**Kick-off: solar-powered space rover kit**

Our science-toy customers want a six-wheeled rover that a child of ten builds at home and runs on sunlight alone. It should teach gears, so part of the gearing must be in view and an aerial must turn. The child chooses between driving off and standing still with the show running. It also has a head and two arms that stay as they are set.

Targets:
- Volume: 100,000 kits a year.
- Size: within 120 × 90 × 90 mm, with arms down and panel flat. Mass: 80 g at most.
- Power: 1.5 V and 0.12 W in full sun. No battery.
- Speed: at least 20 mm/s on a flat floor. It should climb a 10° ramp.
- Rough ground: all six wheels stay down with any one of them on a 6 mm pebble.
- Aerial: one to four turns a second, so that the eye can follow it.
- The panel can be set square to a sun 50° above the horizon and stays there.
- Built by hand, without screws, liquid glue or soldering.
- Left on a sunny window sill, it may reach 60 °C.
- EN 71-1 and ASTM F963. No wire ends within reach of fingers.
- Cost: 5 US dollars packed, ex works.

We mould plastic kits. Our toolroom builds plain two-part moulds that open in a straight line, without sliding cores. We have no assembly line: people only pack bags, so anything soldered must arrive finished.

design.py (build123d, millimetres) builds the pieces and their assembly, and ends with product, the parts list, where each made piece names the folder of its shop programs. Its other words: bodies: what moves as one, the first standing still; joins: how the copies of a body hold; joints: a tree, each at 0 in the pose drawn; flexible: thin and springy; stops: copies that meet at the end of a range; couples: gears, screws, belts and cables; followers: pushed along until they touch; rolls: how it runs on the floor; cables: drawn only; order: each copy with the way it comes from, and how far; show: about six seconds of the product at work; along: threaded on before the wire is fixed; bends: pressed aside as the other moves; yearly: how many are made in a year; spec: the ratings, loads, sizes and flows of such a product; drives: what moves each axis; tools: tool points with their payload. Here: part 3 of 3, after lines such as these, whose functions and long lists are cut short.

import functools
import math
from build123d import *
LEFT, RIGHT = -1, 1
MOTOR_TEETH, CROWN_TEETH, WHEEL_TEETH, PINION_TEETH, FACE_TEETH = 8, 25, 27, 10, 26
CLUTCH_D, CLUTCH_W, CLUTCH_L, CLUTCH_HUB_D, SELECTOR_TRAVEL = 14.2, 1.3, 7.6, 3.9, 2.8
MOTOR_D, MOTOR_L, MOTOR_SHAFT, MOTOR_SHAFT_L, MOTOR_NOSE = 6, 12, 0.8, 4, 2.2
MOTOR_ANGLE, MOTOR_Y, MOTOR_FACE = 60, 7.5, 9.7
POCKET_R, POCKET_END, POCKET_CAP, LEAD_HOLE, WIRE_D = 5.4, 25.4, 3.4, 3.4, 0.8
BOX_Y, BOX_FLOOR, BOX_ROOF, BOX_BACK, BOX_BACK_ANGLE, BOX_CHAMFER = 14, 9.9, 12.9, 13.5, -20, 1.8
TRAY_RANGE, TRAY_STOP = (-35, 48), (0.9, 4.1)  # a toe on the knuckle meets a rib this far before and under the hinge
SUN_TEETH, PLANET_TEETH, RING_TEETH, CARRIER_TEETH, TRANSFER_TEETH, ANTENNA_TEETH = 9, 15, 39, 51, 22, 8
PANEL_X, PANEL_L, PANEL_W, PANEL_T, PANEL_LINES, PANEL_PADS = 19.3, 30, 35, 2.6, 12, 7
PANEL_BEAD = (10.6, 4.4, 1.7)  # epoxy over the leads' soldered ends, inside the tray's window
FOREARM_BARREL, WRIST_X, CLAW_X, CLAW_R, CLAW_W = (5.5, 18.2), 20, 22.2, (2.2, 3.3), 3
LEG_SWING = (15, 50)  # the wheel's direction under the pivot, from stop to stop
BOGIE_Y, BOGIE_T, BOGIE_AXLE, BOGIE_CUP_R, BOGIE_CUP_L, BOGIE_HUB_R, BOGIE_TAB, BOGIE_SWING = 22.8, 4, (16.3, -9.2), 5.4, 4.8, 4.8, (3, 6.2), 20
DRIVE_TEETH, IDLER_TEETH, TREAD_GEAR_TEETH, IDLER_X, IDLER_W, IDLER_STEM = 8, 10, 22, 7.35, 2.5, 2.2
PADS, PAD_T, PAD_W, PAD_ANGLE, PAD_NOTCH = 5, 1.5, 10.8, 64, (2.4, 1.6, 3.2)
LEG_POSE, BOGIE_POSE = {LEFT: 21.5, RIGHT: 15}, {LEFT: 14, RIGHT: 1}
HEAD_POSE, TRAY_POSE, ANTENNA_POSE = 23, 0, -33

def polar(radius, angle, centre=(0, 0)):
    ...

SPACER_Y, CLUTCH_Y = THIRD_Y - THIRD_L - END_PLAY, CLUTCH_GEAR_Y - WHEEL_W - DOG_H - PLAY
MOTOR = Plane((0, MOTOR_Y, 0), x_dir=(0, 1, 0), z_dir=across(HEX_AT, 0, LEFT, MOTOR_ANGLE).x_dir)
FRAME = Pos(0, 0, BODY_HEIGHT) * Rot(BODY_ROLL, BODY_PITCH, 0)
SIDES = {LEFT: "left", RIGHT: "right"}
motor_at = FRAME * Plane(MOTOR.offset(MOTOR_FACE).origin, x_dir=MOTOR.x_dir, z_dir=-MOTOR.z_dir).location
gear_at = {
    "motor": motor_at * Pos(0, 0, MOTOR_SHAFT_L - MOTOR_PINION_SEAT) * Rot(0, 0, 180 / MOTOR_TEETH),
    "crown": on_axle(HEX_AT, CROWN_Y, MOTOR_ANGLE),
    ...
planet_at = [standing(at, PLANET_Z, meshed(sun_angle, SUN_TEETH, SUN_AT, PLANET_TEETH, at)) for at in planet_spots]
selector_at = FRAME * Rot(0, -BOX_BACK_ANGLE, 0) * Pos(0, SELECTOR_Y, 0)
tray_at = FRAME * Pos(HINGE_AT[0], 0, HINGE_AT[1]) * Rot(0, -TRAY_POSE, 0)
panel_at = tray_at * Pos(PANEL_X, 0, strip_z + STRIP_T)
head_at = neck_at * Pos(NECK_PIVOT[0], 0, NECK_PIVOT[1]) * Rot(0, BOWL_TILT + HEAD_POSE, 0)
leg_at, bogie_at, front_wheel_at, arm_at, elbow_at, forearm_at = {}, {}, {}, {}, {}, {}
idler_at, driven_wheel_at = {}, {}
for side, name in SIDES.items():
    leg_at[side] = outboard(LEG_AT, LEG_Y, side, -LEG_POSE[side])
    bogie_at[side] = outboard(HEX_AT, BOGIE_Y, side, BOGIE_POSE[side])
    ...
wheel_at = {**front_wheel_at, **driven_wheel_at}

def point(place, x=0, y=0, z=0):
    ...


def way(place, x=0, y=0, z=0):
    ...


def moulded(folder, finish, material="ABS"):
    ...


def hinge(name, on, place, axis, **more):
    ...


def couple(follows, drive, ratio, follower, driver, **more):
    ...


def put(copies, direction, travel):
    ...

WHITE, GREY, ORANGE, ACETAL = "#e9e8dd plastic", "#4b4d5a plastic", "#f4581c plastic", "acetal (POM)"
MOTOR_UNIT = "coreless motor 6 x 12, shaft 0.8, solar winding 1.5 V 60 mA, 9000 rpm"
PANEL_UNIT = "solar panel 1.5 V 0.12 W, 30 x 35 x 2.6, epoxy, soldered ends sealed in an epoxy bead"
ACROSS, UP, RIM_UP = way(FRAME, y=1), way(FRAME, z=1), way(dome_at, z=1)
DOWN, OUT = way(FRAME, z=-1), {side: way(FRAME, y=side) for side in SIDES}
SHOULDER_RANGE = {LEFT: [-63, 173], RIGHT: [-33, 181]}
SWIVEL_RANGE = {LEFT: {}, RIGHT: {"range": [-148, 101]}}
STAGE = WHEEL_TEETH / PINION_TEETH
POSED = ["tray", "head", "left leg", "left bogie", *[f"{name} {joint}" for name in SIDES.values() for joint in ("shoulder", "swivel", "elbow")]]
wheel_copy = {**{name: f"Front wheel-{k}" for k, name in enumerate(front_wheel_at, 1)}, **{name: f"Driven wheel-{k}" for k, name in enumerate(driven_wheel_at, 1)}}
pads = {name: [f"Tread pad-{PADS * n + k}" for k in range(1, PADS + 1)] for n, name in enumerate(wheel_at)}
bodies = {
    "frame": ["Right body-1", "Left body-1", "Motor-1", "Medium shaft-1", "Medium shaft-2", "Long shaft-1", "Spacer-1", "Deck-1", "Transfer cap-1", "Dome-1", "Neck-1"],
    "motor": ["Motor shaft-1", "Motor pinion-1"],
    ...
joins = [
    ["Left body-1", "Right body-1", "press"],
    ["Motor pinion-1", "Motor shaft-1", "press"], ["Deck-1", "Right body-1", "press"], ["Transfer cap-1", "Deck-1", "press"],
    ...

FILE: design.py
joints = [
    # "drive" is the gearbox's output: the clutch gear, which turns the hex shaft while the selector is at 0
    hinge("motor", "frame", gear_at["motor"], way(motor_at, z=1)),
    *[hinge(name, "frame", gear_at[name], ACROSS) for name in ("crown", "first gear", "second gear", "lay gear", "drive", "hex shaft", "branch gear", "riser gear")],
    *[hinge(name, "frame", gear_at[name], UP) for name in ("transfer gear", "sun", "carrier", "antenna")],
    *[hinge(f"planet {k}", "carrier", place, UP) for k, place in enumerate(planet_at, 1)],
    {"name": "selector", "type": "slide", "on": "frame", "moves": "selector", "at": point(selector_at, BOX_BACK), "axis": OUT[LEFT], "range": [0, SELECTOR_TRAVEL], "holds_by": ["Selector-1", "Right body-1"]},
    {"name": "clutch", "type": "slide", "on": "hex shaft", "moves": "clutch", "at": point(FRAME, y=CLUTCH_Y), "axis": OUT[LEFT], "range": [0, SELECTOR_TRAVEL]},
    hinge("head", "frame", head_at, ACROSS, range=[-116, 18], holds_by=["Head-1", "Neck-1"]),
    hinge("tray", "frame", tray_at, OUT[LEFT], range=[end - TRAY_POSE for end in TRAY_RANGE], holds_by=["Tray-1", "Right body-1"]),
]
couples = [
    couple("lay gear", "drive", -STAGE, "Lay gear-1", "Clutch gear-1"),
    couple("second gear", "lay gear", -STAGE, "Compound gear-2", "Lay gear-1"),
    couple("first gear", "second gear", -STAGE, "Compound gear-1", "Compound gear-2"),
    couple("crown", "first gear", -STAGE, "Crown gear-1", "Compound gear-1"),
    couple("motor", "crown", CROWN_TEETH / MOTOR_TEETH, "Motor pinion-1", "Crown gear-1"),
    couple("hex shaft", "drive", 1, "Clutch-1", "Clutch gear-1"),
    couple("branch gear", "first gear", -1 / STAGE, "Compound gear-3", "Compound gear-1"),
    couple("riser gear", "branch gear", -1 / STAGE, "Compound gear-4", "Compound gear-3"),
    couple("transfer gear", "riser gear", -PINION_TEETH / FACE_TEETH, "Transfer gear-1", "Compound gear-4"),
    couple("sun", "transfer gear", -TRANSFER_TEETH / SUN_TEETH, "Sun gear-1", "Transfer gear-1"),
    couple("carrier", "sun", SUN_TEETH / (SUN_TEETH + RING_TEETH), "Planet-1", "Sun gear-1", planet=True),
    *[couple(f"planet {k}", "carrier", -RING_TEETH / PLANET_TEETH, f"Planet-{k}", "Deck-1", planet=True) for k in (1, 2, 3)],
    couple("antenna", "carrier", -CARRIER_TEETH / ANTENNA_TEETH, "Antenna pinion-1", "Carrier ring-1"),
]
followers = [{"joint": "clutch", "between": ["Clutch-1", "Selector-1"], "pushed": True}]
stops = [{"joint": "selector", "at": 0, "between": ["Selector-1", "Right body-1"]}, {"joint": "selector", "at": SELECTOR_TRAVEL, "between": ["Selector-1", "Left body-1"]}]
stops.append({"joint": "tray", "at": TRAY_RANGE[1] - TRAY_POSE, "between": ["Tray-1", "Left body-1"]})

for n, (side, name) in enumerate(SIDES.items(), 1):
    half, leg_copy, arm_copy = f"{name.title()} body-1", f"{name.title()} leg-1", f"{name.title()} upper arm-1"
    leg_range, bogie_range = [LEG_POSE[side] - swing for swing in LEG_SWING[::-1]], [end * BOGIE_SWING - BOGIE_POSE[side] for end in (-1, 1)]
    bodies |= {f"{name} leg": [leg_copy], f"{name} bogie": [f"Bogie-{n}"], f"{name} shoulder": [arm_copy], f"{name} swivel": [f"Elbow-{n}"], f"{name} elbow": [f"Forearm-{n}"]}
    joins += [[f"Drive pinion-{n}", "Hex shaft-1", "press"], [f"Eye-{n}", "Head-1", "press"], [f"Panel strip-{n}", "Tray-1", "glue"], [f"Panel strip-{n}", "Solar panel-1", "glue"]]
    joins += [[leg_copy, half, "snap"], [f"Bogie-{n}", half, "snap"], [arm_copy, half, "snap"], ["Tray-1", half, "snap"], [f"Front wheel-{n}", leg_copy, "snap"], [f"Elbow-{n}", arm_copy, "snap"], [f"Forearm-{n}", f"Elbow-{n}", "snap"]]
    joints += [
        # Leg and bogie rock freely between their stops as the ground rises and falls under a wheel; nobody lifts the rover for it
        hinge(f"{name} leg", "frame", leg_at[side], ACROSS, range=leg_range, holds_by="load", lifted=True),
        hinge(f"{name} bogie", "frame", bogie_at[side], ACROSS, range=bogie_range, holds_by="load", lifted=True),
        hinge(f"{name} front wheel", f"{name} leg", wheel_at[f"{name} front wheel"], ACROSS),
        hinge(f"{name} shoulder", "frame", arm_at[side], ACROSS, range=SHOULDER_RANGE[side], holds_by=[arm_copy, half]),
        hinge(f"{name} swivel", f"{name} shoulder", elbow_at[side], way(elbow_at[side], z=-side), **SWIVEL_RANGE[side], holds_by=[f"Elbow-{n}", arm_copy]),
        hinge(f"{name} elbow", f"{name} swivel", forearm_at[side], way(forearm_at[side], y=-1), holds_by=[f"Forearm-{n}", f"Elbow-{n}"]),
    ]
    stops += [{"joint": f"{name} leg", "at": end, "between": [leg_copy, half]} for end in leg_range]
    stops += [{"joint": f"{name} bogie", "at": end, "between": [f"Bogie-{n}", half]} for end in bogie_range]
    for k, place in ((2 * n - 1, "middle"), (2 * n, "rear")):
        idler_name, wheel_name = f"{name} {place} idler", f"{name} {place} wheel"
        joints += [hinge(idler_name, f"{name} bogie", idler_at[idler_name], ACROSS), hinge(wheel_name, f"{name} bogie", wheel_at[wheel_name], ACROSS)]
        joins.append([f"Driven wheel-{k}", f"Bogie-{n}", "snap"])
        # The idler meshes with the drive pinion at 8 : 10; it is a follower because the bogie's rocking turns it too
        followers.append({"joint": idler_name, "between": [f"Idler-{k}", f"Drive pinion-{n}"], "pushed": True})
        couples.append(couple(wheel_name, idler_name, -IDLER_TEETH / TREAD_GEAR_TEETH, f"Driven wheel-{k}", f"Idler-{k}"))


def running_gear(n, side):
    """The steps that put one side's leg and bogie on."""
    name = SIDES[side]
    idlers, collars = ([f"{piece}-{k}" for k in (2 * n - 1, 2 * n)] for piece in ("Idler", "Collar"))
    return [
        put(f"{name.title()} leg-1", OUT[side], 15),
        {"group": f"{name} bogie", "steps": [{"put": [f"Bogie-{n}"]}, put(idlers, OUT[side], 10), put(collars, OUT[-side], 6)]},
        put(f"@{name} bogie", OUT[side], 15)]


order = [
    {"put": ["Right body-1"]},
    # The right pinion is pressed on first: its hub in the bogie's pivot holds the hex shaft square, and at its depth, while the gears are stacked
    *running_gear(2, RIGHT),
    {"group": "axle", "steps": [{"put": ["Drive pinion-2"]}, put("Hex shaft-1", OUT[LEFT], 12)]},
    put("@axle", OUT[RIGHT], 56), put("Crown gear-1", OUT[LEFT], 42),
    # Motor and panel come wired together: the motor is passed through the tray's window before it is seated, and the leads are laid in the pocket's split
    {"group": "motor", "steps": [{"put": ["Motor-1", "Motor shaft-1"]}, put("Motor pinion-1", way(motor_at, z=1), 6)]},
    {"group": "tray", "steps": [{"put": ["Tray-1"]}, put(["Panel strip-1", "Panel strip-2"], way(tray_at, z=1), 5), put(["Solar panel-1", "Solar cell grid-1"], way(tray_at, z=1), 6)]},
    put("@motor", OUT[LEFT], 20),
    put(["Medium shaft-1", "Medium shaft-2"], OUT[LEFT], 30), put("Long shaft-1", OUT[LEFT], 30),
    *[put(copy, OUT[LEFT], 36) for copy in ("Compound gear-1", "Compound gear-2", "Compound gear-3", "Compound gear-4", "Lay gear-1", "Clutch gear-1", "Spacer-1")],
    {"group": "clutch", "steps": [{"put": ["Clutch-1"]}, put("Selector-1", way(selector_at, x=1), 6)]},
    put("@clutch", OUT[LEFT], 25),
    {"group": "carrier", "steps": [{"put": ["Carrier ring-1"]}, put(["Planet-1", "Planet-2", "Planet-3"], DOWN, 6), put(["Planet pin-1", "Planet pin-2", "Planet pin-3"], DOWN, 8)]},
    {"group": "sun", "steps": [{"put": ["Spoked wheel-1"]}, put("Short shaft-1", DOWN, 8), put("Sun gear-1", DOWN, 14)]},
    {"group": "deck", "steps": [
        {"put": ["Deck-1"]}, put("Transfer gear-1", DOWN, 10), put("Transfer cap-1", DOWN, 8),
        put("@carrier", UP, 12), put("@sun", UP, 16), put("Sun cap-1", DOWN, 8)]},
    put("@deck", OUT[LEFT], 50),
    put("@tray", OUT[LEFT], 12), put("Left body-1", OUT[LEFT], 40),
    *running_gear(1, LEFT), put("Drive pinion-1", OUT[LEFT], 12),
]
for name, place in wheel_at.items():
    order.append({"group": name, "steps": [{"put": [wheel_copy[name]]}, *[put(pad, way(place, *polar(1, 360 * k / PADS)), 5) for k, pad in enumerate(pads[name])]]})
for n, (side, name) in enumerate(SIDES.items(), 1):
    order += [
        *[put(f"@{name} {place} wheel", OUT[side], 15) for place in ("front", "middle", "rear")],
        {"group": f"{name} arm", "steps": [{"put": [f"{name.title()} upper arm-1"]}, put(f"Elbow-{n}", way(elbow_at[side], x=1), 8), put(f"Forearm-{n}", way(forearm_at[side], z=-1), 8)]},
        put(f"@{name} arm", OUT[side], 8),
    ]
order += [
    put("Antenna pinion-1", UP, 14), put("Dome-1", RIM_UP, 20), put("Antenna-1", UP, 14), put("Neck-1", RIM_UP, 8),
    {"group": "head", "steps": [{"put": ["Head-1"]}, put(["Eye-1", "Eye-2"], way(head_at, x=-1), 6)]},
    put("@head", way(head_at, z=1), 8),
]


def lead(sign, finish):
    """One lead, from the epoxy bead under the panel through the tray's window and the pocket's cap to the motor's rear.
    It hangs in a loop of 37 mm; with the tray fully raised it has 29 mm to span."""
    rear = MOTOR_FACE + MOTOR_L - 0.4
    at_motor, inward = FRAME * MOTOR.location, way(motor_at, z=1)
    x = sign * PANEL_PADS / 2
    return {"d": WIRE_D, "finish": finish, "through": [
        ["tray", point(panel_at, x, 0, -PANEL_BEAD[2]), way(panel_at, z=-1)],
        ["tray", point(panel_at, 0.6 * x + 2, 0, -9), way(panel_at, 0.3, 0.1, -1)],
        ["tray", point(panel_at, 5 + sign * 0.6, 5.5, -15), way(panel_at, y=1)],
        ["tray", point(panel_at, 1.5 + sign * 0.6, 10, -10.5), way(panel_at, -0.5, 0, 1)],
        ["tray", point(panel_at, -3.2, 9, -7.6 - sign * 0.6), way(panel_at, -1, -0.3, 0)],
        ["frame", point(at_motor, 0, sign * 0.7, POCKET_END + 2), inward],
        ["frame", point(at_motor, 0, sign * 0.7, rear), inward]]}


product = {
    "name": "Solar rover kit",
    "yearly": 100000,
    "pieces": {
        "Right body": moulded("right_body", WHITE), "Left body": moulded("left_body", WHITE),
        "Motor": {"bought": MOTOR_UNIT, "material": "steel, nickel plated", "finish": "nickel", "grams": 1.33},
        "Motor shaft": {"bought": MOTOR_UNIT, "material": "stainless steel", "finish": "steel", "grams": 0.07},
        "Motor pinion": moulded("motor_pinion", "#e6d23c plastic", ACETAL), "Crown gear": moulded("crown_gear", "#b81c24 plastic", ACETAL),
        "Compound gear": moulded("compound_gear", ORANGE, ACETAL), "Lay gear": moulded("lay_gear", GREY, ACETAL),
        "Clutch gear": moulded("clutch_gear", WHITE, ACETAL), "Clutch": moulded("clutch", GREY), "Selector": {**moulded("selector", GREY), "flexible": True}, "Spacer": moulded("spacer", GREY, ACETAL),
        **{name: {"folder": name.lower().replace(" ", "_"), "material": "stainless steel 304", "finish": "steel"} for name in ("Short shaft", "Medium shaft", "Long shaft", "Hex shaft")},
        "Deck": moulded("deck", GREY), "Transfer gear": moulded("transfer_gear", WHITE), "Transfer cap": moulded("transfer_cap", ORANGE),
        "Sun gear": moulded("sun_gear", ORANGE, ACETAL), "Sun cap": moulded("sun_cap", ORANGE, ACETAL), "Planet": moulded("planet", WHITE), "Planet pin": moulded("planet_pin", ORANGE),
        "Carrier ring": moulded("carrier", ORANGE), "Spoked wheel": moulded("spinner", GREY),
        "Antenna pinion": moulded("antenna_pinion", ORANGE), "Antenna": moulded("antenna", ORANGE),
        "Dome": moulded("dome", "#f08c00 clear", "PC"), "Neck": moulded("neck", GREY), "Head": moulded("head", WHITE), "Eye": moulded("eye", ORANGE),
        "Tray": moulded("tray", ORANGE), "Panel strip": {"folder": "panel_strip", "material": "foam", "finish": "black foam"},
        "Solar panel": {"bought": PANEL_UNIT, "material": "epoxy on laminate", "finish": "#121216 plastic", "grams": 4.1},
        "Solar cell grid": {"bought": PANEL_UNIT, "material": "silver", "finish": "silver", "grams": 0.05},
        "Left upper arm": moulded("left_upper_arm", WHITE), "Right upper arm": moulded("right_upper_arm", WHITE),
        "Elbow": moulded("elbow", ORANGE), "Forearm": moulded("forearm", WHITE),
        "Left leg": moulded("left_leg", GREY), "Right leg": moulded("right_leg", GREY), "Bogie": moulded("bogie", GREY),
        "Drive pinion": moulded("drive_pinion", ORANGE), "Idler": moulded("idler", ORANGE), "Collar": moulded("collar", ORANGE),
        "Front wheel": moulded("front_wheel", WHITE), "Driven wheel": moulded("driven_wheel", WHITE),
        "Tread pad": {"folder": "tread_pad", "material": "foam", "finish": "#77716f foam"},
    },
    "bodies": bodies, "joins": joins, "joints": joints, "couples": couples, "followers": followers, "stops": stops, "order": order,
    "bends": [["Selector-1", "Right body-1"]],
    # One rail: the panel gives 1.5 V and up to 80 mA straight to the motor, which takes 60 mA, by the red and the black lead.
    # There is no switch, driver, brake or sensor: shade stops the motor, and the selector frees the wheels.
    "cables": [lead(1, "red plastic"), lead(-1, "black plastic")],
    # Five stages give 166 : 1 at about 45 %; the panel's current limits the peak. The rover then makes 24 mm a second.
    "drives": [{"joint": "drive", "by": ["Motor-1", "Motor shaft-1"], "rated": 0.0037, "peak": 0.0065, "speed": 300}],
    "rolls": {"along": [-1, 0, 0], "wheels": [[name, *pads[name]] for name in (*front_wheel_at, "right rear wheel")], "driven_by": "right rear wheel"},
    # The claws are set by hand and have no rating: 2 g is an estimate of what they hold
    "tools": [{"on": f"Forearm-{n}", "at": point(forearm_at[side], CLAW_X), "payload_kg": 0.002} for n, side in enumerate(SIDES, 1)],
    "spec": {
        "size": [105, 76, None],  # the height of 79 holds with the arms down
        "grams": 68,
        "volts": 1.5, "watts": 0.12,
    },
    "show": [
        {"move": {"tray": 25, "head": -25, "left shoulder": -35, "right shoulder": 45, "right swivel": -45}, "seconds": 1.2},
        {"move": {"left elbow": -30, "left swivel": 30, "right elbow": 45}, "seconds": 0.8},
        {"move": {"drive": -500, "left bogie": -25, "left leg": 6}, "seconds": 2, "steady": True},
        {"move": {"drive": -1000, **dict.fromkeys(POSED, 0)}, "seconds": 2, "steady": True},
    ],
}
